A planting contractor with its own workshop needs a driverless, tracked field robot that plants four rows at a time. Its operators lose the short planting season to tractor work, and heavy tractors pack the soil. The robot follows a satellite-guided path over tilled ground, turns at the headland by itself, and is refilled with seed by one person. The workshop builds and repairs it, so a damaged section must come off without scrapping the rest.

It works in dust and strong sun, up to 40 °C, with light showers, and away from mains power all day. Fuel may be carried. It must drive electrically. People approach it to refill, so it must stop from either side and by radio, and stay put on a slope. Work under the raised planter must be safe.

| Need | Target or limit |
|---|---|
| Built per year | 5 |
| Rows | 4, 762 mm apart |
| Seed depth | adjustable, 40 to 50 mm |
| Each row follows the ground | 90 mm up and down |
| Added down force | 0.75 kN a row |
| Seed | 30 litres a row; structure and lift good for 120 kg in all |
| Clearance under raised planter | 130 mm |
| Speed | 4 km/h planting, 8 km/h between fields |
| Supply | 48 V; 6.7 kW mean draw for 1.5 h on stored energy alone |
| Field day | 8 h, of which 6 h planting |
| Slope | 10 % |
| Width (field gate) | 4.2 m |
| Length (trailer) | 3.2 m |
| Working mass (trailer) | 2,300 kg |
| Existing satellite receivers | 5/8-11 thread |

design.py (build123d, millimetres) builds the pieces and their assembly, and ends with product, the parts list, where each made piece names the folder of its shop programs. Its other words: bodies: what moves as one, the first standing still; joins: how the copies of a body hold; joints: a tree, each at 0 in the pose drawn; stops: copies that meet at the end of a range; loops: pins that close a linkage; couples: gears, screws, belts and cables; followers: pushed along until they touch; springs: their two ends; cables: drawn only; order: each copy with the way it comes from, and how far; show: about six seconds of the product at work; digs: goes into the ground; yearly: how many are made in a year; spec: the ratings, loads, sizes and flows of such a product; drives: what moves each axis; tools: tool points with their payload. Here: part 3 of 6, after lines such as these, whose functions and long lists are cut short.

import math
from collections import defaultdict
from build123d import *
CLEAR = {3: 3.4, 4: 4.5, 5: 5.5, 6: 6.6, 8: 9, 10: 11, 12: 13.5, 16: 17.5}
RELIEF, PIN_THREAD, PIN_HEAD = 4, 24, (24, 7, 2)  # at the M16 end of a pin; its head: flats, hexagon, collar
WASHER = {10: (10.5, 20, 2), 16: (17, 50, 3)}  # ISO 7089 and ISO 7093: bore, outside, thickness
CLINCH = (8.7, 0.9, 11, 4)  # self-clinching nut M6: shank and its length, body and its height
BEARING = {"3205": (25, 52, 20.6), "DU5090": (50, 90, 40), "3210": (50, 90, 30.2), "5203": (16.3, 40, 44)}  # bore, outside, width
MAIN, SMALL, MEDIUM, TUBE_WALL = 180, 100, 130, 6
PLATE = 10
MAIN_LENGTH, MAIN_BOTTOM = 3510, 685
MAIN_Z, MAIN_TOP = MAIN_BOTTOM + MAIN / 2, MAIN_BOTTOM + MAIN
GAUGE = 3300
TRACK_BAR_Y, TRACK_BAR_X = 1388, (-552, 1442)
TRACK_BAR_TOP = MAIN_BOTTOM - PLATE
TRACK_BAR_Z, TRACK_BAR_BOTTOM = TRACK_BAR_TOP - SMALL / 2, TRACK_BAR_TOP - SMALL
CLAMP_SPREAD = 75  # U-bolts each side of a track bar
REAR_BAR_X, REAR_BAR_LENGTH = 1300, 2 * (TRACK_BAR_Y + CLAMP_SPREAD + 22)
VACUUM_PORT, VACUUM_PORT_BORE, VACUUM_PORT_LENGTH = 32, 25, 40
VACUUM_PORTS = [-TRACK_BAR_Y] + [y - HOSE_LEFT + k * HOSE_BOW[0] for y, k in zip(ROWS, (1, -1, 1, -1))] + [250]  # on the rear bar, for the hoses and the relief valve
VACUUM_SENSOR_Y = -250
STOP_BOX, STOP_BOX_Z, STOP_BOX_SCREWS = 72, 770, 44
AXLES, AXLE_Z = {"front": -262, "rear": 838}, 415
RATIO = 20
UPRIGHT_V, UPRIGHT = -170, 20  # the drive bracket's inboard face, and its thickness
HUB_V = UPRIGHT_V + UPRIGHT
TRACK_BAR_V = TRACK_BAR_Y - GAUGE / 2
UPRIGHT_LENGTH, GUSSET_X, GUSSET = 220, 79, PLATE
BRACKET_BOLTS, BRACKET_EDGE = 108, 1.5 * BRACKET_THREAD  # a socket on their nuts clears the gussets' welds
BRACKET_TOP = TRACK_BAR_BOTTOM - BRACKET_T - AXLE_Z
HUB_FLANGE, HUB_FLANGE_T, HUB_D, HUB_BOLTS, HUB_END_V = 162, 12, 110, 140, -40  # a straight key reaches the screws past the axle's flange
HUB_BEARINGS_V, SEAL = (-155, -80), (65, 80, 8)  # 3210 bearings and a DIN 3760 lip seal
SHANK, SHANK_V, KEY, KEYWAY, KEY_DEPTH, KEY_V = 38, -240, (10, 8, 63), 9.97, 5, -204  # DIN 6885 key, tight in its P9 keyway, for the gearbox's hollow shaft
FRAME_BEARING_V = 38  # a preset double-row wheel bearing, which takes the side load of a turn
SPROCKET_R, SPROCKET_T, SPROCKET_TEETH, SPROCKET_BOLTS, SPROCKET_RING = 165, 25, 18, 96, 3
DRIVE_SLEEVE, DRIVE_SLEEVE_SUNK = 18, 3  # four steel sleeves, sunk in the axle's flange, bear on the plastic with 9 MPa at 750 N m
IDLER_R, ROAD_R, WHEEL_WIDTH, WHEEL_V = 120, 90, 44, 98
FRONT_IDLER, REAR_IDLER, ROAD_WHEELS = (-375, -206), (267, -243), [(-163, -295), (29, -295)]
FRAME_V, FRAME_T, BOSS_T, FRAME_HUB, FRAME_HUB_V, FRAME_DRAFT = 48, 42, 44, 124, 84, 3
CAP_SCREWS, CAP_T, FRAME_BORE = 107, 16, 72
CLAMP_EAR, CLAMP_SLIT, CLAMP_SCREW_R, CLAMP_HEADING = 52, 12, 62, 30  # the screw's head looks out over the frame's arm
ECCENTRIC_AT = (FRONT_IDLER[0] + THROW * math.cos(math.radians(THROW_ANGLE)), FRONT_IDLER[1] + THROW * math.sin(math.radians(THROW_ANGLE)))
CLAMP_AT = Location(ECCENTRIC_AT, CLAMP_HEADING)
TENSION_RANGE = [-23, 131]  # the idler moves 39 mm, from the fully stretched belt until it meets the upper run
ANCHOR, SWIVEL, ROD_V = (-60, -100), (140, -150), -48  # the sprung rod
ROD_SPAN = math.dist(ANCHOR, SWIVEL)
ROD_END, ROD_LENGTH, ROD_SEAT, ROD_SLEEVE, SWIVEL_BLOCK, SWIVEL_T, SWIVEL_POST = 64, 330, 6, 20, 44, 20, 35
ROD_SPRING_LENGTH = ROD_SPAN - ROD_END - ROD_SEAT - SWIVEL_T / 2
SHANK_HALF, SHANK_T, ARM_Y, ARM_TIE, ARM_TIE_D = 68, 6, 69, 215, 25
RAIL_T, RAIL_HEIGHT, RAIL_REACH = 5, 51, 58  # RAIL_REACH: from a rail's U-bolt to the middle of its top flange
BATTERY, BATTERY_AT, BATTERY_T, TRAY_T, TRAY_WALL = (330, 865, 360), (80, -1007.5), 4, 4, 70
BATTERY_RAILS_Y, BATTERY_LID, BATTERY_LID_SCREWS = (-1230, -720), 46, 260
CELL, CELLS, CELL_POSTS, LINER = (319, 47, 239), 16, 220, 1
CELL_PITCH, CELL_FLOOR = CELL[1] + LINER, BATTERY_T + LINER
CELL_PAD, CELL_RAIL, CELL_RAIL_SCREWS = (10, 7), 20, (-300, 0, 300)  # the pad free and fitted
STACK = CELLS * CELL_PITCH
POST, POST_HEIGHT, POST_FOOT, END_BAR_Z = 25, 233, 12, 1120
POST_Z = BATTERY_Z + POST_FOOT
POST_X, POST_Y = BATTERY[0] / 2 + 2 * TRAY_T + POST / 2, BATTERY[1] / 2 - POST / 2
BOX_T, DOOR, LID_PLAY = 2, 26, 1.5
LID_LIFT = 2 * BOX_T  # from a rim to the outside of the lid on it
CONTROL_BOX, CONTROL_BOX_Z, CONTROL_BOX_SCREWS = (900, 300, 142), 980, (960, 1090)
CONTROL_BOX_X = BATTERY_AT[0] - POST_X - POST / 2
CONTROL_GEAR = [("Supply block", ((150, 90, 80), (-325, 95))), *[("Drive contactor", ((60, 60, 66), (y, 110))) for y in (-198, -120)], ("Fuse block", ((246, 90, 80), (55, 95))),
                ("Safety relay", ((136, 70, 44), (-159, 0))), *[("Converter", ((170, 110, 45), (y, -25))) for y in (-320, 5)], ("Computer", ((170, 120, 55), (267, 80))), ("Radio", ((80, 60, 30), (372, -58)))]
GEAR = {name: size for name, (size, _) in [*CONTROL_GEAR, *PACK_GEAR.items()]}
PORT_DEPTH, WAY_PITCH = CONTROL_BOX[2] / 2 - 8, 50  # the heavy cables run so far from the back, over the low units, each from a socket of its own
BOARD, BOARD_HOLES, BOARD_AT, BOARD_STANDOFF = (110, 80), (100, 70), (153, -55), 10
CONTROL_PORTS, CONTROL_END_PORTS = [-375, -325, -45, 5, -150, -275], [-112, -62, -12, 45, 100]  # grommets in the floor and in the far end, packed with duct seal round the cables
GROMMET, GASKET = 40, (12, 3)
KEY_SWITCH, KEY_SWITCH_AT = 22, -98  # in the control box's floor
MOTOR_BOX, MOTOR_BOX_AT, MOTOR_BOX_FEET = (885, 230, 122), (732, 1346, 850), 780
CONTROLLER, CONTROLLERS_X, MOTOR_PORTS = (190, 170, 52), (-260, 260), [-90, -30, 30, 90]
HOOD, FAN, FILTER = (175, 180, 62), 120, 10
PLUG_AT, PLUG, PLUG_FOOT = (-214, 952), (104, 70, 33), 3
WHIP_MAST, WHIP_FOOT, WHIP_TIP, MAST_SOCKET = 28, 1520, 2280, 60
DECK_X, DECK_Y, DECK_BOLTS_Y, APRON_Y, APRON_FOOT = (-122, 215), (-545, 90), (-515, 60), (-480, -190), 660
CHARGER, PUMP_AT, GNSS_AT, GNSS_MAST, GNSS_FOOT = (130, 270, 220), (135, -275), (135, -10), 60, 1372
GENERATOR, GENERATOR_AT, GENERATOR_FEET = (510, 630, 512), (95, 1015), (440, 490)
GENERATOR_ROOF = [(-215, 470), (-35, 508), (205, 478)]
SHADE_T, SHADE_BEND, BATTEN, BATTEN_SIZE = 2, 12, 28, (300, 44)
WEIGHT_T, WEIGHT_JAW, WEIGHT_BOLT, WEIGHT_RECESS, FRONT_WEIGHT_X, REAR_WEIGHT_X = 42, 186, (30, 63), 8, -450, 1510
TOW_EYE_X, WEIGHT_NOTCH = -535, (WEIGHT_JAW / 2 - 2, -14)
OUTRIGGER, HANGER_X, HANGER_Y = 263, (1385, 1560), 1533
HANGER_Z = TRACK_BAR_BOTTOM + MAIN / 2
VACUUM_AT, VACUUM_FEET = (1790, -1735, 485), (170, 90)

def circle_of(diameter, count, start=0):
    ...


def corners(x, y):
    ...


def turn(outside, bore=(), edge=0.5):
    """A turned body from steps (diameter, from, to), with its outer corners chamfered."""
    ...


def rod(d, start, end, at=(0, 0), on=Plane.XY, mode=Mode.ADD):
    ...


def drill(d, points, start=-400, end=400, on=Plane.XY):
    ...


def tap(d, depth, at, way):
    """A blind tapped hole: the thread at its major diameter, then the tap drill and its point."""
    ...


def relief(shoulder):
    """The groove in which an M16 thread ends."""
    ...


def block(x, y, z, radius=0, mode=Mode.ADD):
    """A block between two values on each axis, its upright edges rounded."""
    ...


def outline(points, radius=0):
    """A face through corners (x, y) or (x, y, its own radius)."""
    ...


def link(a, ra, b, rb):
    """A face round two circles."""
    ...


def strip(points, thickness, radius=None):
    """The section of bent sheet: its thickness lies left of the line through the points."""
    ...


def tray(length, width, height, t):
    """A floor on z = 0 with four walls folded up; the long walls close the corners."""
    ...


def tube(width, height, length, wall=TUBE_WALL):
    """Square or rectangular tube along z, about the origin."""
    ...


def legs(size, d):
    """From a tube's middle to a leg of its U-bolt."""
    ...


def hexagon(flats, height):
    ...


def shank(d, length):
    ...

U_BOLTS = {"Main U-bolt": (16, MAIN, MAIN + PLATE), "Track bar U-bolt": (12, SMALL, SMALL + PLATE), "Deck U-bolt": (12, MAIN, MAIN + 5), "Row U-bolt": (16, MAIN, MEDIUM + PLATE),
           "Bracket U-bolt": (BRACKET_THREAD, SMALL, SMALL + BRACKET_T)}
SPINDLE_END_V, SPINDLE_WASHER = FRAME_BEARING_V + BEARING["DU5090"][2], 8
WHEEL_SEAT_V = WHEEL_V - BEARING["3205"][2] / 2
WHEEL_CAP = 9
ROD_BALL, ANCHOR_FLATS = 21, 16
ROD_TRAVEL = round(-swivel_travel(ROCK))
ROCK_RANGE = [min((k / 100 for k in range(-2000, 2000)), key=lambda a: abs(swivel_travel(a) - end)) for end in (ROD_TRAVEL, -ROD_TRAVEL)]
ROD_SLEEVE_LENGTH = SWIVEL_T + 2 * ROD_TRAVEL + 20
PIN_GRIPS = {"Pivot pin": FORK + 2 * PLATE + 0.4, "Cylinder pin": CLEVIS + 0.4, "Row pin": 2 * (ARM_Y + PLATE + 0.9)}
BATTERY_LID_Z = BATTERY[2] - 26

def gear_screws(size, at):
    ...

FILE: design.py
LINER_LENGTH = STACK + CELL_PAD[1] - 0.4


def liner(length, width):
    with BuildPart() as part:
        block((-length / 2, length / 2), (0, width), (0, LINER), BATTERY_T)
    return part.part


def make_cell_separator():
    return liner(CELL[0], CELL[2])


def make_side_liner():
    return liner(LINER_LENGTH, CELL[2])


def make_floor_liner():
    """It ends where the shell's bend begins."""
    return liner(LINER_LENGTH - BATTERY_T, CELL[0] + 2 * LINER)


def make_cell_bulkhead():
    half = BATTERY[0] / 2 - BATTERY_T
    with BuildPart() as part:
        block((-half, half), (0, CELL[2] - 20), (0, BATTERY_T))
    return part.part


def make_cell_pad():
    """Presses the stack against the bulkhead."""
    with BuildPart() as part:
        block((10 - CELL[0] / 2, CELL[0] / 2 - 10), (10, CELL[2] - 10), (0, CELL_PAD[0]), 5)
    return part.part


def make_cell_rail():
    """Holds the cells down."""
    with BuildPart() as part:
        block((-CELL_RAIL / 2, CELL_RAIL / 2), (-STACK / 2, STACK / 2), (-CELL_RAIL / 2, CELL_RAIL / 2))
        drill(6, [(y, 0) for y in CELL_RAIL_SCREWS], on=Plane.YZ)
    return part.part


def make_gasket(length, width):
    """It lies in a lid, and the rim presses it by a third."""
    x, y, (wide, thick) = length / 2 - 0.5, width / 2 - 0.5, GASKET
    with BuildPart() as part:
        block((-x, x), (-y, y), (BOX_T, BOX_T + thick))
        block((wide - x, x - wide), (wide - y, y - wide), (0, BOX_T + thick), mode=Mode.SUBTRACT)
    return part.part


def make_battery_lid():
    with BuildPart() as part:
        tray(BATTERY[1] + 2 * BOX_T + LID_PLAY, BATTERY[0] + 2 * BOX_T + LID_PLAY, BATTERY_LID, BOX_T)
        drill(CLEAR[6], [(k * BATTERY_LID_SCREWS / 2, BATTERY[2] + LID_LIFT - BATTERY_LID_Z) for k in (-1, 1)], -BATTERY[1], BATTERY[1], Plane.YZ)
    return part.part


def make_cell():
    x, y, z = CELL
    with BuildPart() as part:
        block((-x / 2, x / 2), (-y / 2, y / 2), (0, z), 5)
        for k in (-1, 1):
            rod(22, z, z + 10, (k * CELL_POSTS / 2, 0))
            drill(8, [(k * CELL_POSTS / 2, 0)], z - 6, z + 10)
        rod(26, z, z + 4)  # vent
    return part.part


def make_busbar():
    with BuildPart() as part:
        block((-15, 15), (-CELL_PITCH / 2 - 15, CELL_PITCH / 2 + 15), (0, 4), 6)
        drill(CLEAR[8], [(0, k * CELL_PITCH / 2) for k in (-1, 1)])
    return part.part


def make_cell_lug():
    """DIN 46235 tube lug; its barrel points to -y."""
    with BuildPart() as part:
        block((-12, 12), (-22, 13), (0, 4), 3)
        rod(21, 18, 40, (0, 10.5), Plane.XZ)
        drill(8.4, [(0, 0)])
    return part.part


def make_gland():
    """M32 cable gland: z = 0 is the panel's outer face."""
    with BuildPart() as part:
        hexagon(38, 7)
        turn([(32, -14, 0), (35, 0, 24), (29, 24, 29)], edge=0.8)
        drill(21, [(0, 0)])
    return part.part


def make_signal_gland():
    """M16 cable gland, which grips 5 to 10 mm."""
    with BuildPart() as part:
        hexagon(19, 3.5)
        turn([(16, -8, 0), (15.2, 0, 5.5), (21.2, 5.5, 19), (19, 19, 25)])
        drill(9, [(0, 0)])
    return part.part


def make_breather():
    with BuildPart() as part:
        hexagon(19, 5)
        turn([(16, -9, 0), (18, 0, 10)], edge=1)
    return part.part


def make_panel_nut(across, d, height=6):
    with BuildPart() as part:
        hexagon(across, height)
        drill(d, [(0, 0)])
    return part.part


def make_lead_plug():
    """The two halves of the black lead's plug, mated; z runs along the lead."""
    with BuildPart() as part:
        block((-14, 14), (-10, 10), (-32, 32), 4)
        block((-16, 16), (-12, 12), (-12, 16), 4)
        block((-4, 4), (11, 16), (-8, 24))
        drill(9, [(0, 0)])
    return part.part


def make_key_switch():
    """z = 0 is the panel's outer face."""
    with BuildPart() as part:
        turn([(KEY_SWITCH - 2, -38, -14), (KEY_SWITCH, -14, 0), (30, 0, 8)], edge=0.8)
        block((-11, 11), (-1.5, 1.5), (8, 30), 1)
    return part.part


def cased(size):
    """An electrical unit on z = 0, with two tapped holes in its back."""
    x, y, z = size
    with BuildPart() as case:
        block((-x / 2, x / 2), (-y / 2, y / 2), (0, z), 5)
        chamfer(case.edges().group_by(Axis.Z)[-1], 2)
        drill(5, gear_screws(size, (0, 0)), 0, 12)
    return case.part


def make_gear(size, fins=0, rows=(-1,)):
    """Its sockets lie in a row on its -y side, or on both sides."""
    x, y, z = size
    with BuildPart() as part:
        add(cased(size))
        for k in range(fins):
            middle = (k - (fins - 1) / 2) * (x - 20) / fins
            block((middle - 3, middle + 3), (-y / 2, y / 2), (z - 10, z), mode=Mode.SUBTRACT)
        for s in rows:
            for k in (-1, 0, 1):
                rod(min(0.5 * z, 0.22 * x), -s * (y / 2 - 1), -s * (y / 2 + 8), (k * x / 3.5, z / 2 - 2), Plane.XZ)
    return part.part


LINKS = {"plus": (110, 33), "minus": (64, PORT_DEPTH)}  # from the supply block to the fuse block: height in the box, and distance from its back


def make_busbar_block(name, ways, s):
    """Covered bars and fuses: a two-pole socket for each cable on the -y side, and a stud for each link on the side s."""
    (x, y, _), middle = GEAR[name], dict(CONTROL_GEAR)[name][1][1]
    with BuildPart() as part:
        add(cased(GEAR[name]))
        for k in range(ways):
            rod(30, y / 2 - 1, y / 2 + 8, (WAY_PITCH * (k - (ways - 1) / 2), PORT_DEPTH - BOX_T), Plane.XZ)
        for height, depth in LINKS.values():
            rod(24, s * (x / 2 - 4), s * (x / 2 + 2), (height - middle, depth - BOX_T), Plane.YZ)
    return part.part


def make_drive_contactor():
    x = GEAR["Drive contactor"][0]
    with BuildPart() as part:
        add(make_gear(GEAR["Drive contactor"]))
        rod(24, -x / 2 - 2, x / 2 + 2, (0, LINKS["plus"][1] - BOX_T), Plane.YZ)
    return part.part


def make_grommet():
    with BuildPart() as part:
        turn([(GROMMET + 8, -3, 0), (GROMMET, 0, BOX_T), (GROMMET + 4, BOX_T, BOX_T + 3)], [(GROMMET - 7, -3, BOX_T + 3)], 0.6)
    return part.part


def plug_screws():
    return [(x, 0) for x in (8, 36)]


def make_plug(handle):
    """One half of a two-pole battery plug: x = 0 is its middle, and it mates at +x."""
    x, y, z = PLUG
    with BuildPart() as part:
        block((-x / 2, x / 2), (-y / 2, y / 2), (0, z), 4)
        drill(21, [(k * 17, z / 2) for k in (-1, 1)], -x / 2, -x / 2 + 20, Plane.YZ)
        if handle:
            with BuildSketch(Plane.XY.offset(z)):
                add(outline([(5, -22), (5, 22), (-x / 2, 24), (-x / 2 - 62, 52), (-x / 2 - 62, -52), (-x / 2, -24)], 5))
                add(outline([(-x / 2 - 4, 16), (-x / 2 - 52, 38), (-x / 2 - 52, -38), (-x / 2 - 4, -16)], 4), mode=Mode.SUBTRACT)
            extrude(amount=7)
            block((x / 2, x / 2 + 9), (-y / 2 + 6, y / 2 - 6), (6, z - 6))
            block((x / 2 + 4, x / 2 + 7), (-y / 2 + 12, y / 2 - 12), (5.4, z - 5.4))  # detent
        else:
            block((x / 2 - 9, x / 2), (-y / 2 + 6, y / 2 - 6), (6, z - 6), mode=Mode.SUBTRACT)
            block((x / 2 - 7, x / 2 - 4), (-y / 2 + 12, y / 2 - 12), (5.4, z - 5.4), mode=Mode.SUBTRACT)
            block((-4, 48), (-y / 2, y / 2), (-PLUG_FOOT, 0))
            drill(CLEAR[6], plug_screws())
    return part.part


# ================================================================ enclosures: each is drawn with its back on z = 0 and its y up
def door_screws(size):
    return [k * (size[1] / 2 - 24) for k in (-1, 1)]


def enclosure(size, ports, end_ports=()):
    tray(*size, BOX_T)
    if end_ports:
        drill(GROMMET, [(y, size[2] / 2 - 8) for y in end_ports], -size[0], 0, Plane.YZ)
    drill(GROMMET, [(x, size[2] / 2 - 8) for x in ports], 0, size[1], Plane.XZ)
    drill(CLINCH[0], [(y, size[2] - DOOR / 2) for y in door_screws(size)], -size[0], size[0], Plane.YZ)

def door(size):
    tray(size[0] + 2 * BOX_T + LID_PLAY, size[1] + 2 * BOX_T + LID_PLAY, DOOR + LID_LIFT, BOX_T)
    drill(CLEAR[6], [(y, DOOR / 2 + LID_LIFT) for y in door_screws(size)], -size[0], size[0], Plane.YZ)


def make_control_box():
    """Its x runs along the product's y, against it."""
    with BuildPart() as part:
        enclosure(CONTROL_BOX, [-y for y in CONTROL_PORTS], CONTROL_END_PORTS)
        drill(KEY_SWITCH + 0.5, [(-KEY_SWITCH_AT, CONTROL_BOX[2] / 2 - 8)], 0, CONTROL_BOX[1], Plane.XZ)
        drill(CLEAR[8], [(k * POST_Y, z - CONTROL_BOX_Z) for k in (-1, 1) for z in CONTROL_BOX_SCREWS], 0, BOX_T)
        drill(CLEAR[5], [(-y, z) for _, (size, at) in CONTROL_GEAR for y, z in gear_screws(size, at)], 0, BOX_T)
        drill(4.2, [(-BOARD_AT[0] - y, BOARD_AT[1] + z) for y, z in corners(*BOARD_HOLES)], 0, BOX_T)
        drill(CLEAR[6], [(PLUG_AT[1] - CONTROL_BOX_Z, CONTROL_BOX_X - PLUG_AT[0] - x) for x, _ in plug_screws()], 0, CONTROL_BOX[0], Plane.YZ)
    return part.part


def make_control_door():
    with BuildPart() as part:
        door(CONTROL_BOX)
    return part.part


def make_standoff():
    with BuildPart() as part:
        turn([(4.2, 0, BOARD_STANDOFF)], [(3, 0, BOARD_STANDOFF)], 0)
    return part.part


def make_relay_board():
    with BuildPart() as part:
        block((-BOARD[0] / 2, BOARD[0] / 2), (-BOARD[1] / 2, BOARD[1] / 2), (0, 1.6))
        drill(3.2, corners(*BOARD_HOLES))
    return part.part


def make_motor_box():
    with BuildPart() as part:
        enclosure(MOTOR_BOX, MOTOR_PORTS)
        drill(CLEAR[5], [(x, y) for x in CONTROLLERS_X for y, _ in gear_screws(CONTROLLER, (0, 0))], 0, BOX_T)
        drill(CLEAR[8], [(k * MOTOR_BOX_FEET / 2, TRACK_BAR_Y - MOTOR_BOX_AT[1] + j * 18) for k in (-1, 1) for j in (-1, 1)], 0, MOTOR_BOX[1], Plane.XZ)
        with BuildSketch():  # the cooling air passes both controllers and leaves through the back
            with GridLocations(MOTOR_BOX_FEET, 0, 2, 1):
                with GridLocations(14, 0, 5, 1):
                    SlotOverall(120, 6, rotation=90)
        extrude(amount=BOX_T, mode=Mode.SUBTRACT)
    return part.part


HOOD_SCREWS = [(k * 60, HOOD[1] / 2 + 4) for k in (-1, 1)]
FAN_AT, FAN_SCREWS = (0, -15), 105


def make_motor_door():
    with BuildPart() as part:
        door(MOTOR_BOX)
        drill(FAN - 6, [FAN_AT], 0, BOX_T)
        drill(CLEAR[4], [(FAN_AT[0] + x, FAN_AT[1] + y) for x, y in corners(FAN_SCREWS, FAN_SCREWS)[::3]], 0, BOX_T)
        drill(3.3, HOOD_SCREWS, 0, BOX_T)
    return part.part


def make_vent_hood():
    """z = 0 is the door's face; it is open below."""
    x, y, z = HOOD
    t, top, knee = 1.5, y / 2 - 10, y / 2 - 10 - z * 0.7
    with BuildPart() as part:
        extrude(Plane.YZ * strip([(-y / 2 - 12, z - t), (knee, z - t), (top, 0), (top + 22, 0)], t), x / 2 - 2 * t - 1, both=True)
        extrude(Plane.XZ.offset(y / 2 + 12) * strip([(x / 2, 0.5), (x / 2, z), (-x / 2, z), (-x / 2, 0.5)], t), -(y / 2 + 12 + knee - 4))
        for s in (-1, 1):
            extrude(Plane.YZ.offset(s * (x / 2 - t / 2)) * outline([(knee - 5, 0.5), (top - 1, 0.5), (knee + 4, z - 6), (knee - 5, z - 6)]), t / 2, both=True)
        drill(4.8, HOOD_SCREWS, 0, 3)
    return part.part


def make_fan():
    with BuildPart() as part:
        block((-FAN / 2, FAN / 2), (-FAN / 2, FAN / 2), (0, 38), 6)
        drill(FAN - 6, [(0, 0)])
        rod(46, 4, 38)
        for angle in (20, 110):
            with BuildSketch(Plane.XY.offset(34)):
                Rectangle(FAN - 4, 6, rotation=angle)
            extrude(amount=4)
        with BuildSketch(Plane.XY.offset(14)):
            with PolarLocations(37, 7):
                Ellipse(19, 11, rotation=25)
        extrude(amount=3)
        drill(4, corners(FAN_SCREWS, FAN_SCREWS))
    return part.part


def make_fan_filter():
    with BuildPart() as part:
        rod(FAN + 12, 0, FILTER)
    return part.part


def make_vent_filter():
    with BuildPart() as part:
        block((-40, 40), (-70, 70), (0, FILTER), 5)
    return part.part


BOX_FOOT, BOX_FOOT_LENGTH, BOX_FOOT_WALL = MOTOR_BOX_AT[2] - MOTOR_BOX[1] / 2 - TRACK_BAR_TOP, 70, 5


def make_box_foot():
    with BuildPart() as part:
        tube(BOX_FOOT, BOX_FOOT, BOX_FOOT_LENGTH, BOX_FOOT_WALL)
        drill(CLEAR[8], [(0, j * 18) for j in (-1, 1)], -BOX_FOOT, 0, Plane.XZ)
    return part.part


def make_stop_box():
    """z = 0 is the main bar's end; its -x face lies on the bar."""
    half = STOP_BOX / 2
    with BuildPart() as part:
        block((-half, half), (-half, half), (-STOP_BOX + 8, 4), 6)
        chamfer(part.edges().group_by(Axis.Z)[-1], 3)
        holes = [(k * STOP_BOX_SCREWS / 2, -half) for k in (-1, 1)]
        drill(CLEAR[5], holes, on=Plane.YZ)
        drill(11, holes, 8 - half, half, Plane.YZ)
        drill(7, corners(STOP_BOX - 16, STOP_BOX - 16), 1, 4)  # the cover's screws and its seam
        with BuildSketch(Plane.XY.offset(-19)):
            Rectangle(2 * STOP_BOX, 2 * STOP_BOX)
            RectangleRounded(STOP_BOX - 2, STOP_BOX - 2, 5, mode=Mode.SUBTRACT)
        extrude(amount=1, mode=Mode.SUBTRACT)
    return part.part


def make_stop_button():
    with BuildPart() as part:
        revolve(Plane.XZ * outline([(0, 4), (15, 4), (15, 22), (11, 22), (11, 32), (22, 32), (22, 52, 9), (0, 54)]), Axis.Z)
    return part.part


# ================================================================ masts, deck and power units
def make_mast_socket():
    with BuildPart() as part:
        turn([(44, 0, MAST_SOCKET)])
        drill(WHIP_MAST + 0.3, [(0, 0)], 8)
        drill(8, [(0, MAST_SOCKET / 2 + 4)], 0, 30, Plane.YZ)
    return part.part


WHIP_MAST_LENGTH = round(WHIP_FOOT - POST_Z - POST_HEIGHT - 8)


def make_whip_mast():
    with BuildPart() as part:
        rod(WHIP_MAST, 0, WHIP_MAST_LENGTH)
        tap(10, 20, (0, 0, WHIP_MAST_LENGTH), (0, 0, -1))
    return part.part


WHIP_BRACKET = 6


def make_whip_bracket():
    with BuildPart() as part:
        extrude(link((0, 0), 18, (-115, 0), 11), WHIP_BRACKET)
        drill(CLEAR[10], [(0, 0)])
        drill(6, [(-115, 0)])
    return part.part


def make_whip():
    tip = WHIP_TIP - WHIP_FOOT
    with BuildPart() as part:
        turn([(10, -20, 0), (26, 0, 26), (15, 26, 90), (9, 90, 325), (5, 325, 390), (10, 390, 440), (5, 440, 585), (10, 585, 632), (4, 632, tip)], edge=0.6)
    return part.part


def make_stub_antenna():
    with BuildPart() as part:
        turn([(6, -22, 0), (14, 0, 30)], edge=1)
    return part.part


MONITOR_POST = 115


def make_monitor_post():
    with BuildPart() as part:
        block((0, MONITOR_POST), (-POST / 2, POST / 2), (-POST / 2, POST / 2))
        drill(CLEAR[8], [(MONITOR_POST - 20, 0)])
    return part.part


def make_monitor():
    """Planter monitor under its sun hood, on a pillar."""
    with BuildPart() as part:
        rod(30, 0, 80)
        extrude(Plane.XZ * outline([(-70, 75), (60, 75), (140, 160), (120, 225), (-100, 232)], 8), 30, both=True)
        drill(8, [(0, 0)], 0, 20)
    return part.part


def make_deck():
    """z = 0 lies on the main bar; the apron hangs in front of it."""
    (front, rear), low = DECK_X, APRON_FOOT - MAIN_TOP
    with BuildPart() as part:
        block((front + 2 * RAIL_T + 4, rear), DECK_Y, (0, RAIL_T), 10)
        extrude(Plane.XZ.offset(-APRON_Y[1]) * strip([(front + RAIL_T, low), (front + RAIL_T, 0), (0, 0)], RAIL_T, 1.5 * RAIL_T), APRON_Y[1] - APRON_Y[0])
        drill(CLEAR[12], [(k * legs(MAIN, 12), y) for k in (-1, 1) for y in DECK_BOLTS_Y], 0, RAIL_T)
        drill(CLEAR[8], [(PUMP_AT[0], PUMP_AT[1] + k * 41) for k in (-1, 1)])
        drill(CLEAR[8], [(sum(APRON_Y) / 2 + k * 110, low + 22) for k in (-1, 1)], on=Plane.YZ)
        drill(30, [GNSS_AT])
    return part.part


def make_charger():
    """The origin is the middle of the lower edge of its back."""
    x, y, z = CHARGER
    with BuildPart() as part:
        block((-x, 0), (-y / 2, y / 2), (0, z), 8)
        drill(8, [(k * 110, 22) for k in (-1, 1)], -16, 0, Plane.YZ)
        drill(6, [(-x / 2, 0)], z - 12, z)
    return part.part


def make_camera():
    with BuildPart() as part:
        block((-22, 22), (-85, 85), (0, 36), 10)
        shank(6, 10)
        for k in (-1, 1):
            rod(24, -30, -20, (k * 60, 18), Plane.YZ)
    return part.part


def make_pump_unit():
    """DC motor, valve block and oil tank in line along y."""
    with BuildPart() as part:
        block((-55, 55), (-55, 55), (0, 135), 4)
        rod(135, 54, 205, (0, 75), Plane.XZ)
        rod(112, -205, -54, (0, 75), Plane.XZ)
        rod(36, 135, 185, (0, 0))
        rod(34, 138, 160, (0, -150))
        drill(8, [(0, k * 41) for k in (-1, 1)], 0, 18)
    return part.part


GNSS_MAST_LENGTH, GNSS_MAST_WALL = round(GNSS_FOOT - MAIN_TOP - RAIL_T - 12), 3
GNSS_THREAD = {"d": 15.875, "pitch": 25.4 / 11}  # the surveyor's 5/8-11 UNC


def make_gnss_mast():
    with BuildPart() as part:
        turn([(GNSS_MAST, 0, GNSS_MAST_LENGTH)], [(GNSS_MAST - 2 * GNSS_MAST_WALL, 0, GNSS_MAST_LENGTH)], 0)
    return part.part


def make_gnss_stud():
    with BuildPart() as part:
        turn([(GNSS_MAST - 2 * GNSS_MAST_WALL - 0.4, -6, 0), (GNSS_MAST, 0, 12), (GNSS_THREAD["d"], 12, 32)], edge=0.8)
        relief(12)
    return part.part


def make_gnss_receiver():
    with BuildPart() as part:
        extrude(outline(corners(150, 150)[:2] + corners(150, 150)[:1:-1], 40), 78)
        fillet(part.edges().group_by(Axis.Z)[-1], 16)
        drill(GNSS_THREAD["d"], [(0, 0)], 0, 24)
    return part.part


def make_gnss_dome():
    with BuildPart() as part:
        with BuildSketch(Plane.XZ):
            with BuildLine():
                Polyline((0, 132), (0, 78), (34, 78), (40, 92), (92, 100), (92, 108))
                ThreePointArc((92, 108), (50, 125), (0, 132))
            make_face()
        revolve(axis=Axis.Z)
    return part.part


COMPRESSOR_FEET = (140, 220)


def make_compressor_plate():
    with BuildPart() as part:
        block((-86, 86), (-130, 130), (0, SHANK_T), 8)
        drill(CLEAR[8], corners(*COMPRESSOR_FEET))
    return part.part


def make_compressor():
    """Pump, pressure switch and regulator on their tank."""
    with BuildPart() as part:
        revolve(Plane.XY.offset(90) * outline([(0, -170, 0), (72, -170, 50), (72, 170, 50), (0, 170, 0)]), Axis((0, 0, 90), (0, 1, 0)))
        for k in (-1, 1):
            block((-82, 82), (k * COMPRESSOR_FEET[1] / 2 - 14, k * COMPRESSOR_FEET[1] / 2 + 14), (0, 30))
        rod(80, -90, 70, (0, 196), Plane.XZ)
        block((-28, 28), (50, 105), (150, 250), 8)
        block((-20, 20), (-140, -105), (150, 205), 6)
        drill(8, corners(*COMPRESSOR_FEET), 0, 18)
    return part.part


def make_generator_cage():
    x, y, z = GENERATOR
    with BuildPart() as part:
        for k in (-1, 1):
            with BuildSketch(Plane.YZ.offset(k * (x / 2 - 15)), mode=Mode.PRIVATE) as hoop:
                with Locations((0, z / 2)):
                    RectangleRounded(y - 30, z - 30, 55)
            path = hoop.sketch.face().outer_wire()
            with BuildSketch(Plane(path @ 0, z_dir=path % 0)):
                Circle(14.9)
            sweep(path=path)
            middle = k * GENERATOR_FEET[1] / 2
            block((-x / 2 + 15, x / 2 - 15), (middle - 18, middle + 18), (0, 24))
            rod(20, 15 - x / 2, x / 2 - 15, (k * (y / 2 - 15), 298), Plane.YZ)
            block((k * 110 - 20, k * 110 + 20), (-GENERATOR_FEET[1] / 2, GENERATOR_FEET[1] / 2), (20, 40))
        drill(8, corners(*GENERATOR_FEET), 0, 20)
    return part.part


def make_generator_engine():
    """Crankcase, fan shroud with recoil starter, cylinder, air box and alternator."""
    with BuildPart() as part:
        block((-130, 190), (-230, 20), (40, 290), 25)
        rod(240, 229, 285, (45, 165), Plane.XZ)
        rod(170, 284, 305, (45, 165), Plane.XZ)
        rod(40, 304, 308, (45, 165), Plane.XZ)
        with BuildSketch(Plane.XZ.offset(300)):  # the starter's air slots
            with Locations((45, 165)):
                with PolarLocations(60, 18):
                    Rectangle(34, 8)
        extrude(amount=5, mode=Mode.SUBTRACT)
        rod(16, 229, 290, (135, 262), Plane.XZ)
        block((105, 165), (-302, -286), (254, 270), 6)  # and its handle
        block((-222, -129), (-280, -120), (70, 280), 16)
        for k in range(7):  # ribs of the air box
            block((-206, -145), (-285, -279), (92 + 26 * k, 104 + 26 * k))
        for k in range(6):
            block((-205, -120), (-110, 0), (170 + 18 * k, 177 + 18 * k))
        rod(210, -270, -19, (45, 165), Plane.XZ)
        block((-60, 120), (-150, 150), (260, 385), 20)
    return part.part


def make_generator_muffler():
    with BuildPart() as part:
        block((-225, -75), (60, 250), (130, 350), 30)
        block((-150, -100), (20, 70), (200, 250))
        rod(70, -250, -224, (150, 280), Plane.YZ)
        for k in range(4):  # slots of the heat shield
            block((-226, -221), (100, 210), (150 + 20 * k, 159 + 20 * k), mode=Mode.SUBTRACT)
    return part.part


def make_generator_tank():
    (x0, z0), _, (x1, z1) = GENERATOR_ROOF
    with BuildPart() as part:
        extrude(Plane.XZ * outline([(x0, 385, 20), (x1, 385, 20), (x1, z1, 10), (*GENERATOR_ROOF[1], SHADE_BEND), (x0, z0, 10)]), 262, both=True)
    return part.part


def make_generator_panel():
    with BuildPart() as part:
        extrude(Plane.XZ.offset(262) * outline([(-195, 345), (-70, 345), (-30, 312), (200, 312), (200, 448), (-195, 448)], 10), 48)
        for x, z, d in ((-165, 385, 26), (-15, 422, 14), (130, 422, 14), (168, 422, 14)):  # starter switch, lamp and breakers
            rod(d, 309, 316, (x, z), Plane.XZ)
    return part.part


def make_generator_sockets():
    with BuildPart() as part:
        extrude(Plane.XZ.offset(310) * outline([(-20, 330), (180, 330), (180, 392), (-20, 392)], 8), 8)
        for x in (15, 80, 145):
            rod(50, 317, 330, (x, 361), Plane.XZ)
        for x, width in ((-125, 22), (-70, 42), (40, 24), (85, 24)):
            block((x - width / 2, x + width / 2), (-318, -310), (406, 434))
            block((min(x, 0), max(x, 0) + 3), (-311, -310), (390, 408))
    return part.part


# ================================================================ ballast and vacuum
def weight_casting():
    """A suitcase weight: the origin is the middle of its jaw's floor, and +x is the handle's side."""
    jaw = WEIGHT_JAW / 2
    body = outline([(205, 220, 30), (-240, 220, 30), (-240, -88, 25), (-135, -146, 25), (-jaw, -118, 15), (-jaw, 0, 8), (jaw, 0, 8), (jaw, -124, 10), (205, -118, 45)])
    with BuildPart() as part:
        extrude(body, WEIGHT_T / 2, both=True, taper=FRAME_DRAFT)
        for s in (-1, 1):
            with BuildSketch():
                with Locations(WEIGHT_NOTCH):
                    Circle(21)
            extrude(amount=WEIGHT_T / 2, dir=(0, 0, s), taper=-FRAME_DRAFT, mode=Mode.SUBTRACT)
            with BuildSketch():
                with Locations((166, 64)):
                    SlotOverall(118, 34, rotation=90)
            extrude(amount=WEIGHT_T / 2, dir=(0, 0, s), taper=-2 * FRAME_DRAFT, mode=Mode.SUBTRACT)
            with BuildSketch(Plane.XY.offset(s * WEIGHT_T / 2)):
                for x, y, length, width in ((72, WEIGHT_BOLT[1], 136, 44), (130, -52, 56, 34), (-182, -42, 140, 34)):
                    with Locations((x, y)):
                        RectangleRounded(length, width, 8)
            extrude(amount=WEIGHT_RECESS, dir=(0, 0, -s), taper=15, mode=Mode.SUBTRACT)
    return part.part


def make_weight():
    with BuildPart() as part:
        add(weight_casting())
        drill(CLEAR[16], [WEIGHT_BOLT, (WEIGHT_BOLT[0] + 44, WEIGHT_BOLT[1])])
    return part.part


def make_weight_lug():
    with BuildPart() as part:
        extrude(outline([(-36, 0, 0), (36, 0, 0), (36, WEIGHT_BOLT[1] + 36, 20), (-36, WEIGHT_BOLT[1] + 36, 20)]), UPRIGHT)
        drill(16, [(0, WEIGHT_BOLT[1])])
    return part.part


SADDLE_BOLT, SADDLE_LENGTH, SADDLE_EYE = -50, 119, (30, 18)


def make_weight_saddle():
    """The origin lies under the weight's middle."""
    half = legs(SMALL, 12)
    with BuildPart() as part:
        block((SADDLE_BOLT - 20, SADDLE_BOLT - 20 + SADDLE_LENGTH), (-half - 20, half + 20), (0, PLATE), 6)
        drill(CLEAR[12], [(SADDLE_BOLT, k * half) for k in (-1, 1)])
    return part.part


def make_saddle_eye():
    """It lies in the notch of the weight's jaw."""
    with BuildPart() as part:
        turn([(SADDLE_EYE[0], 0, SADDLE_LENGTH)], [(SADDLE_EYE[1], 0, SADDLE_LENGTH)], 0)
    return part.part


def make_outrigger():
    with BuildPart() as part:
        tube(SMALL, SMALL, OUTRIGGER)
    return part.part


def make_weight_hanger():
    with BuildPart() as part:
        tube(MEDIUM, MAIN, HANGER_X[1] - HANGER_X[0])
    return part.part


def make_vacuum_shelf():
    """The origin lies under the vacuum's middle."""
    x, y, top = HANGER_X[1] - VACUUM_AT[0], -HANGER_Y - VACUUM_AT[1], HANGER_Z + MAIN / 2 - VACUUM_AT[2]
    with BuildPart() as part:
        extrude(Plane.XZ * strip([(x, top), (x, -RAIL_T), (110, -RAIL_T)], RAIL_T, 1.5 * RAIL_T), 70, both=True)
        extrude(Plane.YZ.offset(x) * outline([(60, 30), (y + MEDIUM / 2, top - MAIN), (y + MEDIUM / 2, top), (60, top)]), RAIL_T)
        drill(CLEAR[8], corners(*VACUUM_FEET), -RAIL_T, 0)
    return part.part


VACUUM_HEIGHT = 425


def make_vacuum_drum():
    with BuildPart() as part:
        revolve(Plane.XZ * outline([(0, 0), (165, 0, 30), (186, VACUUM_HEIGHT), (183, VACUUM_HEIGHT), (162, 22, 20), (0, 22)]), Axis.Z)
        drill(8, corners(*VACUUM_FEET), 0, 18)
    return part.part


def make_vacuum_lid():
    with BuildPart() as part:
        revolve(Plane.XZ.shift_origin((0, 0, VACUUM_HEIGHT)) * outline([(0, 0), (196, 0), (196, 20, 6), (180, 24), (174, 56, 12), (0, 56)]), Axis.Z)
        rod(56, -225, -150, (90, VACUUM_HEIGHT + 29), Plane.YZ)
        for k in (-1, 1):  # latches
            block((-22, 22), sorted((k * 188, k * 204)), (VACUUM_HEIGHT - 40, VACUUM_HEIGHT + 18), 3)
    return part.part


def make_vacuum_head():
    foot = VACUUM_HEIGHT + 56
    with BuildPart() as part:
        revolve(Plane.XZ.shift_origin((0, 0, foot)) * outline([(0, 0), (150, 0), (140, 44, 20), (90, 52), (80, 84, 14), (0, 84)]), Axis.Z)
        with BuildSketch(Plane.XY.offset(foot + 60)):  # the motor's air slots
            with PolarLocations(86, 20):
                Rectangle(16, 8)
        extrude(amount=14, mode=Mode.SUBTRACT)
        rod(62, 100, 200, (60, foot + 32), Plane.XZ)
        for k in (-1, 1):
            block((-14, 14), (k * 150 - 12, k * 150 + 12), (foot, foot + 125), 6)
        rod(26, -160, 160, (0, foot + 125), Plane.XZ)
    return part.part


# ================================================================ sunshades
SHADE_X = CONTROL_BOX_X - CONTROL_BOX[2] - LID_LIFT
SHADE_Z = CONTROL_BOX_Z + CONTROL_BOX[1] / 2 + BOX_T + LID_PLAY / 2


def make_front_shade():
    with BuildPart() as part:
        extrude(Plane.XZ * strip([(-72, -322), (-72, -50), (-4, 0), (108, 0)], SHADE_T, SHADE_BEND), 465, both=True)
    return part.part


def make_top_shade():
    with BuildPart() as part:
        extrude(Plane.XZ * strip([(-330, -30), (-160, 0), (200, 0)], SHADE_T, SHADE_BEND), 480, both=True)
    return part.part


def make_shade_batten():
    with BuildPart() as part:
        length, width = BATTEN_SIZE
        block((-length / 2, length / 2), (-width / 2, width / 2), (0, BATTEN))
    return part.part


def make_generator_shade():
    """It ends with the tank, short of the exhaust's mouth."""
    with BuildPart() as part:
        extrude(Plane.XZ * strip(GENERATOR_ROOF, SHADE_T, SHADE_BEND), 235, both=True)
    return part.part


# ================================================================ where each copy lies, what it belongs to, and the order of assembly
X, Y, Z = Vector(1, 0, 0), Vector(0, 1, 0), Vector(0, 0, 1)
places, bodies = defaultdict(list), defaultdict(list, frame=[])
joins, joints, stops, loops, couples, followers, springs, drives, order, cables = ([] for _ in range(10))
SIDES = {"left": -1, "right": 1}


def facing(at, way=Z, across=None):
    """A place whose z points that way, and whose x lies along across (or as near to the product's x as it can)."""
    way = Vector(way).normalized()
    across = Vector(across) if across is not None else Y if abs(way.X) > 0.99 else X
    return Plane(at, across - way * across.dot(way), way).location


def upright(x, y, z, thickness=0):
    """The place of a plate drawn in side view, with its middle plane at y."""
    return facing((x, y + thickness / 2, z), -Y)


def put(piece, place, body="frame"):
    places[piece].append(place)
    bodies[body].append(f"{piece}-{len(places[piece])}")
    return bodies[body][-1]


def step(copies, way=None, travel=60, **more):
    copies = [copies] if isinstance(copies, str) else list(copies)
    return {"put": copies, **({} if way is None else {"from": way, "travel": travel}), **more}


def group(steps, name, *members):
    """Builds the members aside, and gives the name by which they go in."""
    steps.append({"group": name, "steps": list(members)})
    return "@" + name


def join(kind, copy, *others):
    joins.extend([copy, other, kind] for other in others)


def joint(name, on, at, axis=Y, kind="hinge", **more):
    joints.append({"name": name, "type": kind, "on": on, "moves": name, "at": Vector(at), "axis": axis, **more})
    return name


def bearing(size, place, inner_body, outer_body):
    return [put(f"Bearing {size} inner ring", place, inner_body), put(f"Bearing {size} outer ring", place, outer_body)]


def u_bolts(piece, middles, way, across, body="frame"):
    """U-bolts round a tube whose far face lies at middles, legs pointing that way; gives the steps that fit them and their nuts."""
    d, size, grip = U_BOLTS[piece]
    bolts = [put(piece, facing(Vector(at) - way * (d / 2), way, across), body) for at in middles]
    nuts = [put(f"Lock nut M{d}", facing(Vector(at) + way * grip + across * (k * legs(size, d)), way), body) for at in middles for k in (-1, 1)]
    return [step(bolts, -way, grip + 45), step(nuts, way, 26)]


def screws(piece, points, way, body="frame"):
    """Screws whose heads bear at the points and face that way; gives the step that drives them."""
    # all that have no lock nut go in with thread-locking compound, which is listed for the spindle's bolt only
    return step([put(piece, facing(at, way), body) for at in points], way, float(piece.rpartition("x")[2]) + 8)


def lay_frame():
    bars = {}
    for side, s in SIDES.items():
        y = s * TRACK_BAR_Y
        bar = put("Track bar", facing((sum(TRACK_BAR_X) / 2, y, TRACK_BAR_Z), X))
        plates = [put("Main clamp plate", Pos(0, y, TRACK_BAR_TOP)), put("Rear clamp plate", Pos(REAR_BAR_X, y, TRACK_BAR_TOP))]
        join("weld", bar, *plates)
        bars[side] = group(order, f"{side} track bar", step(bar), step(plates, Z), *lay_track_bar_fittings(bar, s))
    rear = put("Rear bar", upright(REAR_BAR_X, 0, MAIN_BOTTOM + SMALL / 2))
    caps = [put("Rear bar cap", facing((REAR_BAR_X, s * REAR_BAR_LENGTH / 2, MAIN_BOTTOM + SMALL / 2), Y * s, X * -s)) for s in (-1, 1)]
    ports = [put("Vacuum port", Pos(REAR_BAR_X, y, MAIN_BOTTOM + SMALL)) for y in VACUUM_PORTS]
    join("weld", rear, *caps, *ports)
    rear = group(order, "rear bar", step(rear), step(caps[0], -Y), step(caps[1], Y), step(ports, Z), *lay_rear_bar_fittings(rear))
    join("clamp", valve := put("Vacuum valve", Pos(REAR_BAR_X, VACUUM_PORTS[-1], MAIN_BOTTOM + SMALL + VACUUM_PORT_LENGTH)), ports[-1])
    order.extend([step(put("Main bar", upright(0, 0, MAIN_Z))), *[step(bar, -Z, 300) for bar in bars.values()], step(rear, Z, 300),
                  step([valve, put("Vacuum sensor", Pos(REAR_BAR_X, VACUUM_SENSOR_Y, MAIN_BOTTOM + SMALL))], Z, 30)])
    spread = [s * TRACK_BAR_Y + k * CLAMP_SPREAD for s in (-1, 1) for k in (-1, 1)]
    order.extend(u_bolts("Main U-bolt", [(0, y, MAIN_TOP) for y in spread], -Z, X))
    for y in spread:
        order.extend(u_bolts("Track bar U-bolt", [(REAR_BAR_X, y, MAIN_BOTTOM + SMALL)], -Z, X))

def lay_track(corner, axle_x, s):
    out = Y * s
    at = lambda v, p=(0, 0): Vector(axle_x + p[0], s * (GAUGE / 2 + v), AXLE_Z + p[1])
    hub = lambda v=0, p=(0, 0): facing(at(v, p), out)
    plate = lambda v, t: upright(*at(v + t / 2), t)
    ring = lambda v, d, count, start: [at(v, p) for p in circle_of(d, count, start)]
    drive = joint(f"{corner} drive", "frame", at(0))
    rotor = joint(f"{corner} rotor", "frame", at(0))
    rock = joint(f"{corner} rock", "frame", at(0), range=ROCK_RANGE)

    # drive bracket, hub and gearmotor
    top, wall = put("Bracket top", Location(at(TRACK_BAR_V, (0, BRACKET_TOP)), (0, 0, 90 - 90 * s))), put("Bracket upright", plate(UPRIGHT_V, UPRIGHT))
    gussets = [put("Bracket gusset", facing(at(UPRIGHT_V, (k * GUSSET_X + s * GUSSET / 2, BRACKET_TOP)), X * -s, -out)) for k in (-1, 1)]
    join("weld", top, wall, *gussets)
    join("weld", wall, *gussets)
    bracket = group(order, f"{corner} bracket", step(top), step(wall, -Z), step(gussets, -Z - out))
    housing, axle, seal = put("Hub housing", hub()), put("Drive axle", hub(), drive), put("Lip seal", hub(HUB_END_V - SEAL[2]))
    far, near = (bearing("3210", hub(v), drive, "frame") for v in HUB_BEARINGS_V)
    clip, key, race = put("Circlip", hub(HUB_BEARINGS_V[0]), drive), put("Key", hub(KEY_V), drive), put("Seal sleeve", hub(), drive)
    join("press", housing, seal, far[1], near[1])
    join("press", axle, race, far[0], near[0], key)
    join("snap", axle, clip)
    axle_set = group(order, f"{corner} axle", step(axle), step(race, -out, 230))
    hub_set = group(order, f"{corner} hub", step(housing), step(seal, out), step(near, -out, 140), step(axle_set, out, 230), step(put("Hub spacer", hub(HUB_BEARINGS_V[0] + BEARING["3210"][2]), drive), -out, 190),
                    step(far, -out, 130), step(clip, -out, 100), step(key, X, 20))
    motor = [put("Motor housing", facing(at(UPRIGHT_V), out, X if axle_x < 0 else Z))]  # a rear motor's outlet points up, clear of the gauge wheels
    motor += [put(piece, hub(UPRIGHT_V), body) for piece, body in (("Motor rotor", rotor), ("Gearbox output", drive), ("Gearbox housing", "frame"), ("Motor stator", "frame"), ("Motor brake", "frame"))]
    couples.append({"follows": rotor, "drive": drive, "ratio": RATIO, "between": motor[1:3], "unit": True})
    drives.append({"joint": drive, "by": [motor[4], motor[1]], "rated": 300, "peak": 750, "speed": 900, "brake": True})
    anchor = put("Rod anchor", hub(0, ANCHOR))
    order.extend([step(bracket, -Z, 100), *u_bolts("Bracket U-bolt", [(axle_x + k * BRACKET_BOLTS, s * TRACK_BAR_Y, TRACK_BAR_TOP) for k in (-1, 1)], -Z, Y),
                  step(anchor, out), step(put("Lock nut M16", facing(at(UPRIGHT_V, ANCHOR), -out)), -out, 26), step(hub_set, out, 120), step(motor, -out, 90),
                  screws("Cap screw M10x45", ring(HUB_V + HUB_FLANGE_T, HUB_BOLTS, 4, 45), out)])

    # sprung rod
    along = (at(0, SWIVEL) - at(0, ANCHOR)).normalized()
    on_rod = lambda d: at(ROD_V, ANCHOR) + along * d
    rod_body = joint(f"{corner} rod", "frame", on_rod(0))
    swivel = joint(f"{corner} swivel", rod_body, on_rod(ROD_SPAN), along, "slide", range=[-ROD_TRAVEL, ROD_TRAVEL])
    loops.append({"between": [swivel, rock], "at": at(FRAME_V, SWIVEL), "axis": Y})
    eye = [put("Rod end", facing(on_rod(0), out, along), rod_body), put("Rod ball", facing(on_rod(0), out, along))]
    slider, post = put("Swivel block", facing(on_rod(ROD_SPAN), along, out), swivel), put("Swivel post", hub(0, SWIVEL), swivel)
    join("weld", slider, post)
    last = 2 * ROD_SPAN - ROD_END
    seats = [put("Spring seat", facing(on_rod(d), along * k, Y), rod_body) for d, k in ((ROD_END, 1), (last, -1))]
    coils = [put("Rod spring", facing(on_rod(ROD_SPAN + k * SWIVEL_T / 2), along * k, Y), rod_body) for k in (-1, 1)]
    for copy, seat, k, angle in zip(coils, seats, (-1, 1), ROCK_RANGE[::-1]):
        springs.append({"copy": copy, "from": [swivel, on_rod(ROD_SPAN + k * SWIVEL_T / 2)], "to": [rod_body, on_rod(ROD_SPAN + k * (SWIVEL_T / 2 + ROD_SPRING_LENGTH))]})
        stops.append({"joint": rock, "at": angle, "between": [slider, seat]})
    rod_steps = [step(eye), step(put("Threaded rod", facing(on_rod(last + 24), along, Y), rod_body), along), step(seats[0], along, 320), step(coils[0], along, 320),
                 step(put("Rod sleeve", facing(on_rod(ROD_SPAN - ROD_SLEEVE_LENGTH / 2), along, Y), rod_body), along, 260)]
    swivel_set = group(order, f"{corner} swivel", step(slider), step(post, out))
    rod_set = group(order, f"{corner} rod", *rod_steps, step(swivel_set, along, 220), step(coils[1], along, 200), step(seats[1], along, 160), step(put("Lock nut M16", facing(on_rod(last), along, Y), rod_body), along, 26))
    order.extend([step(rod_set, out), step(put("Washer M10", hub(ROD_V + ROD_BALL / 2, ANCHOR)), out),
                  screws("Hex bolt M10x25", [at(ROD_V + ROD_BALL / 2 + WASHER[10][2], ANCHOR)], out)])

    # sprocket and frame
    sprocket = put("Sprocket", plate(-SPROCKET_T / 2, SPROCKET_T), drive)
    sleeves = [put("Drive sleeve", hub(-SPROCKET_T / 2 - DRIVE_SLEEVE_SUNK, p), drive) for p in circle_of(SPROCKET_BOLTS, 4, 45)]
    order.extend([step(sprocket, out, 120), step(sleeves, out, 40), step(put("Sprocket ring", hub(SPROCKET_T / 2), drive), out, 90),
                  screws("Hex bolt M8x40", ring(SPROCKET_T / 2 + SPROCKET_RING, SPROCKET_BOLTS, 4, 45), out, drive)])
    frame = put("Track frame left" if s < 0 else "Track frame right", plate(FRAME_V, 0), rock)
    tension = joint(f"{corner} tension", rock, at(0, ECCENTRIC_AT), -Y, range=TENSION_RANGE)
    eccentric = put("Eccentric", facing(at(FRAME_V, ECCENTRIC_AT), out, at(0, FRONT_IDLER) - at(0, ECCENTRIC_AT)), tension)
    joints[-1]["holds_by"] = [frame, eccentric]
    stations = [("front idler", FRONT_IDLER, "Idler", tension), ("front road wheel", ROAD_WHEELS[0], "Road wheel", rock), ("rear road wheel", ROAD_WHEELS[1], "Road wheel", rock), ("rear idler", REAR_IDLER, "Idler", rock)]
    axles = [put("Tension axle" if carrier == tension else "Wheel axle", hub(0, p), carrier) for _, p, _, carrier in stations]
    join("press", eccentric, axles[0])
    frame_rings = bearing("DU5090", hub(FRAME_BEARING_V), drive, rock)
    join("press", frame, *axles[1:], frame_rings[1])
    frame_set = group(order, f"{corner} frame", step(frame), step(eccentric, out), step(axles, -out, 100), step(frame_rings, out, 80),
                      screws("Cap screw M10x50", [at(FRAME_V, tuple((CLAMP_AT * Pos(CLAMP_EAR / 2 - 2, CLAMP_SCREW_R)).position))], X.rotate(Axis.Y, -CLAMP_HEADING), rock))
    post_end, spindle_bolt = FRAME_V + BOSS_T / 2 + 0.2, screws("Hex bolt M12x25", [at(SPINDLE_END_V + SPINDLE_WASHER)], out, drive)
    join("glue", axle, *spindle_bolt["put"])  # thread-locking compound
    order.extend([step(frame_set, out, 260), step(put("Washer M16", hub(post_end, SWIVEL), swivel), out, 32), step(put("Lock nut M16", hub(post_end + WASHER[16][2], SWIVEL), swivel), out, 26),
                  step(put("Spindle washer", hub(SPINDLE_END_V), drive), out), spindle_bolt, step(put("Hub cap", hub(FRAME_HUB_V), rock), out), screws("Cap screw M5x20", ring(FRAME_HUB_V + CAP_T - 6, CAP_SCREWS, 3, 0), out, rock)])

    # wheels and belt
    track = put("Track belt", plate(0, 0), rock)
    for name, p, piece, carrier in stations:
        for face, k in (("inner", -1), ("outer", 1)):
            way = out * k
            wheel_body = joint(f"{corner} {face} {name}", carrier, at(k * WHEEL_V, p))
            wheel, rings = put(piece, facing(at(k * WHEEL_V, p), way), wheel_body), bearing("3205", facing(at(k * WHEEL_SEAT_V, p), way), carrier, wheel_body)
            join("press", wheel, rings[1])
            end = WHEEL_SEAT_V + BEARING["3205"][2]
            join("snap", wheel, bore_clip := put("Bore circlip", facing(at(k * end, p), way), wheel_body))
            order.extend([step(group(order, wheel_body, step(wheel), step(rings, way, 40), step(bore_clip, way, 20)), way, 32), step(put("Wheel cap", facing(at(k * end, p), way), carrier), way, 20),
                          screws("Hex bolt M10x25", [at(k * (end + WHEEL_CAP), p)], way, carrier)])
            couples.append({"follows": wheel_body, "drive": drive, "between": [wheel, sprocket], "belt": track})
    order.append(step(track, in_place="wound"))  # it is slipped on from the side, slack and before the outer wheels
    return drive, track


def side_plate(piece, p, y, thickness, body="frame", angle=0):
    """A plate drawn in side view, with its origin at p = (x, z), turned so far about it."""
    return put(piece, upright(p[0], y, p[1], thickness) * Rot(0, 0, angle), body)


def pin(piece, p, y, body, s=1):
    """The steps that fit a pivot pin and its nut, the nut toward s."""
    at, grip = Vector(p[0], y, p[1]), PIN_GRIPS[piece]
    return [step(put(piece, facing(at, Y * s), body), Y * -s, grip + PIN_THREAD + 6), step(put("Lock nut M16", facing(at + Y * (s * grip / 2), Y * s), body), Y * s, PIN_THREAD + 4)]


def bolted(d, middle, way, grip, body="frame"):
    """The steps that fit a bolt, its head facing that way, and its lock nut."""
    bolt = {12: "Hex bolt M12x60", 16: "Hex bolt M16x65"}[d]
    return [screws(bolt, [middle + way * (grip / 2)], way, body), step(put(f"Lock nut M{d}", facing(middle - way * (grip / 2), -way), body), -way, 30)]


def bushed(name, plate, points, y, body):
    """A link with a welded hub and a pressed bush at each pivot."""
    hubs, bushes = ([put(piece, upright(x, y, z), body) for x, z in points] for piece in ("Pivot hub", "Pivot bush"))
    join("weld", plate, *hubs)
    for hub, bush in zip(hubs, bushes):
        join("press", hub, bush)
    return [step(plate), step(hubs, Y), step(bushes, Y, 70)]
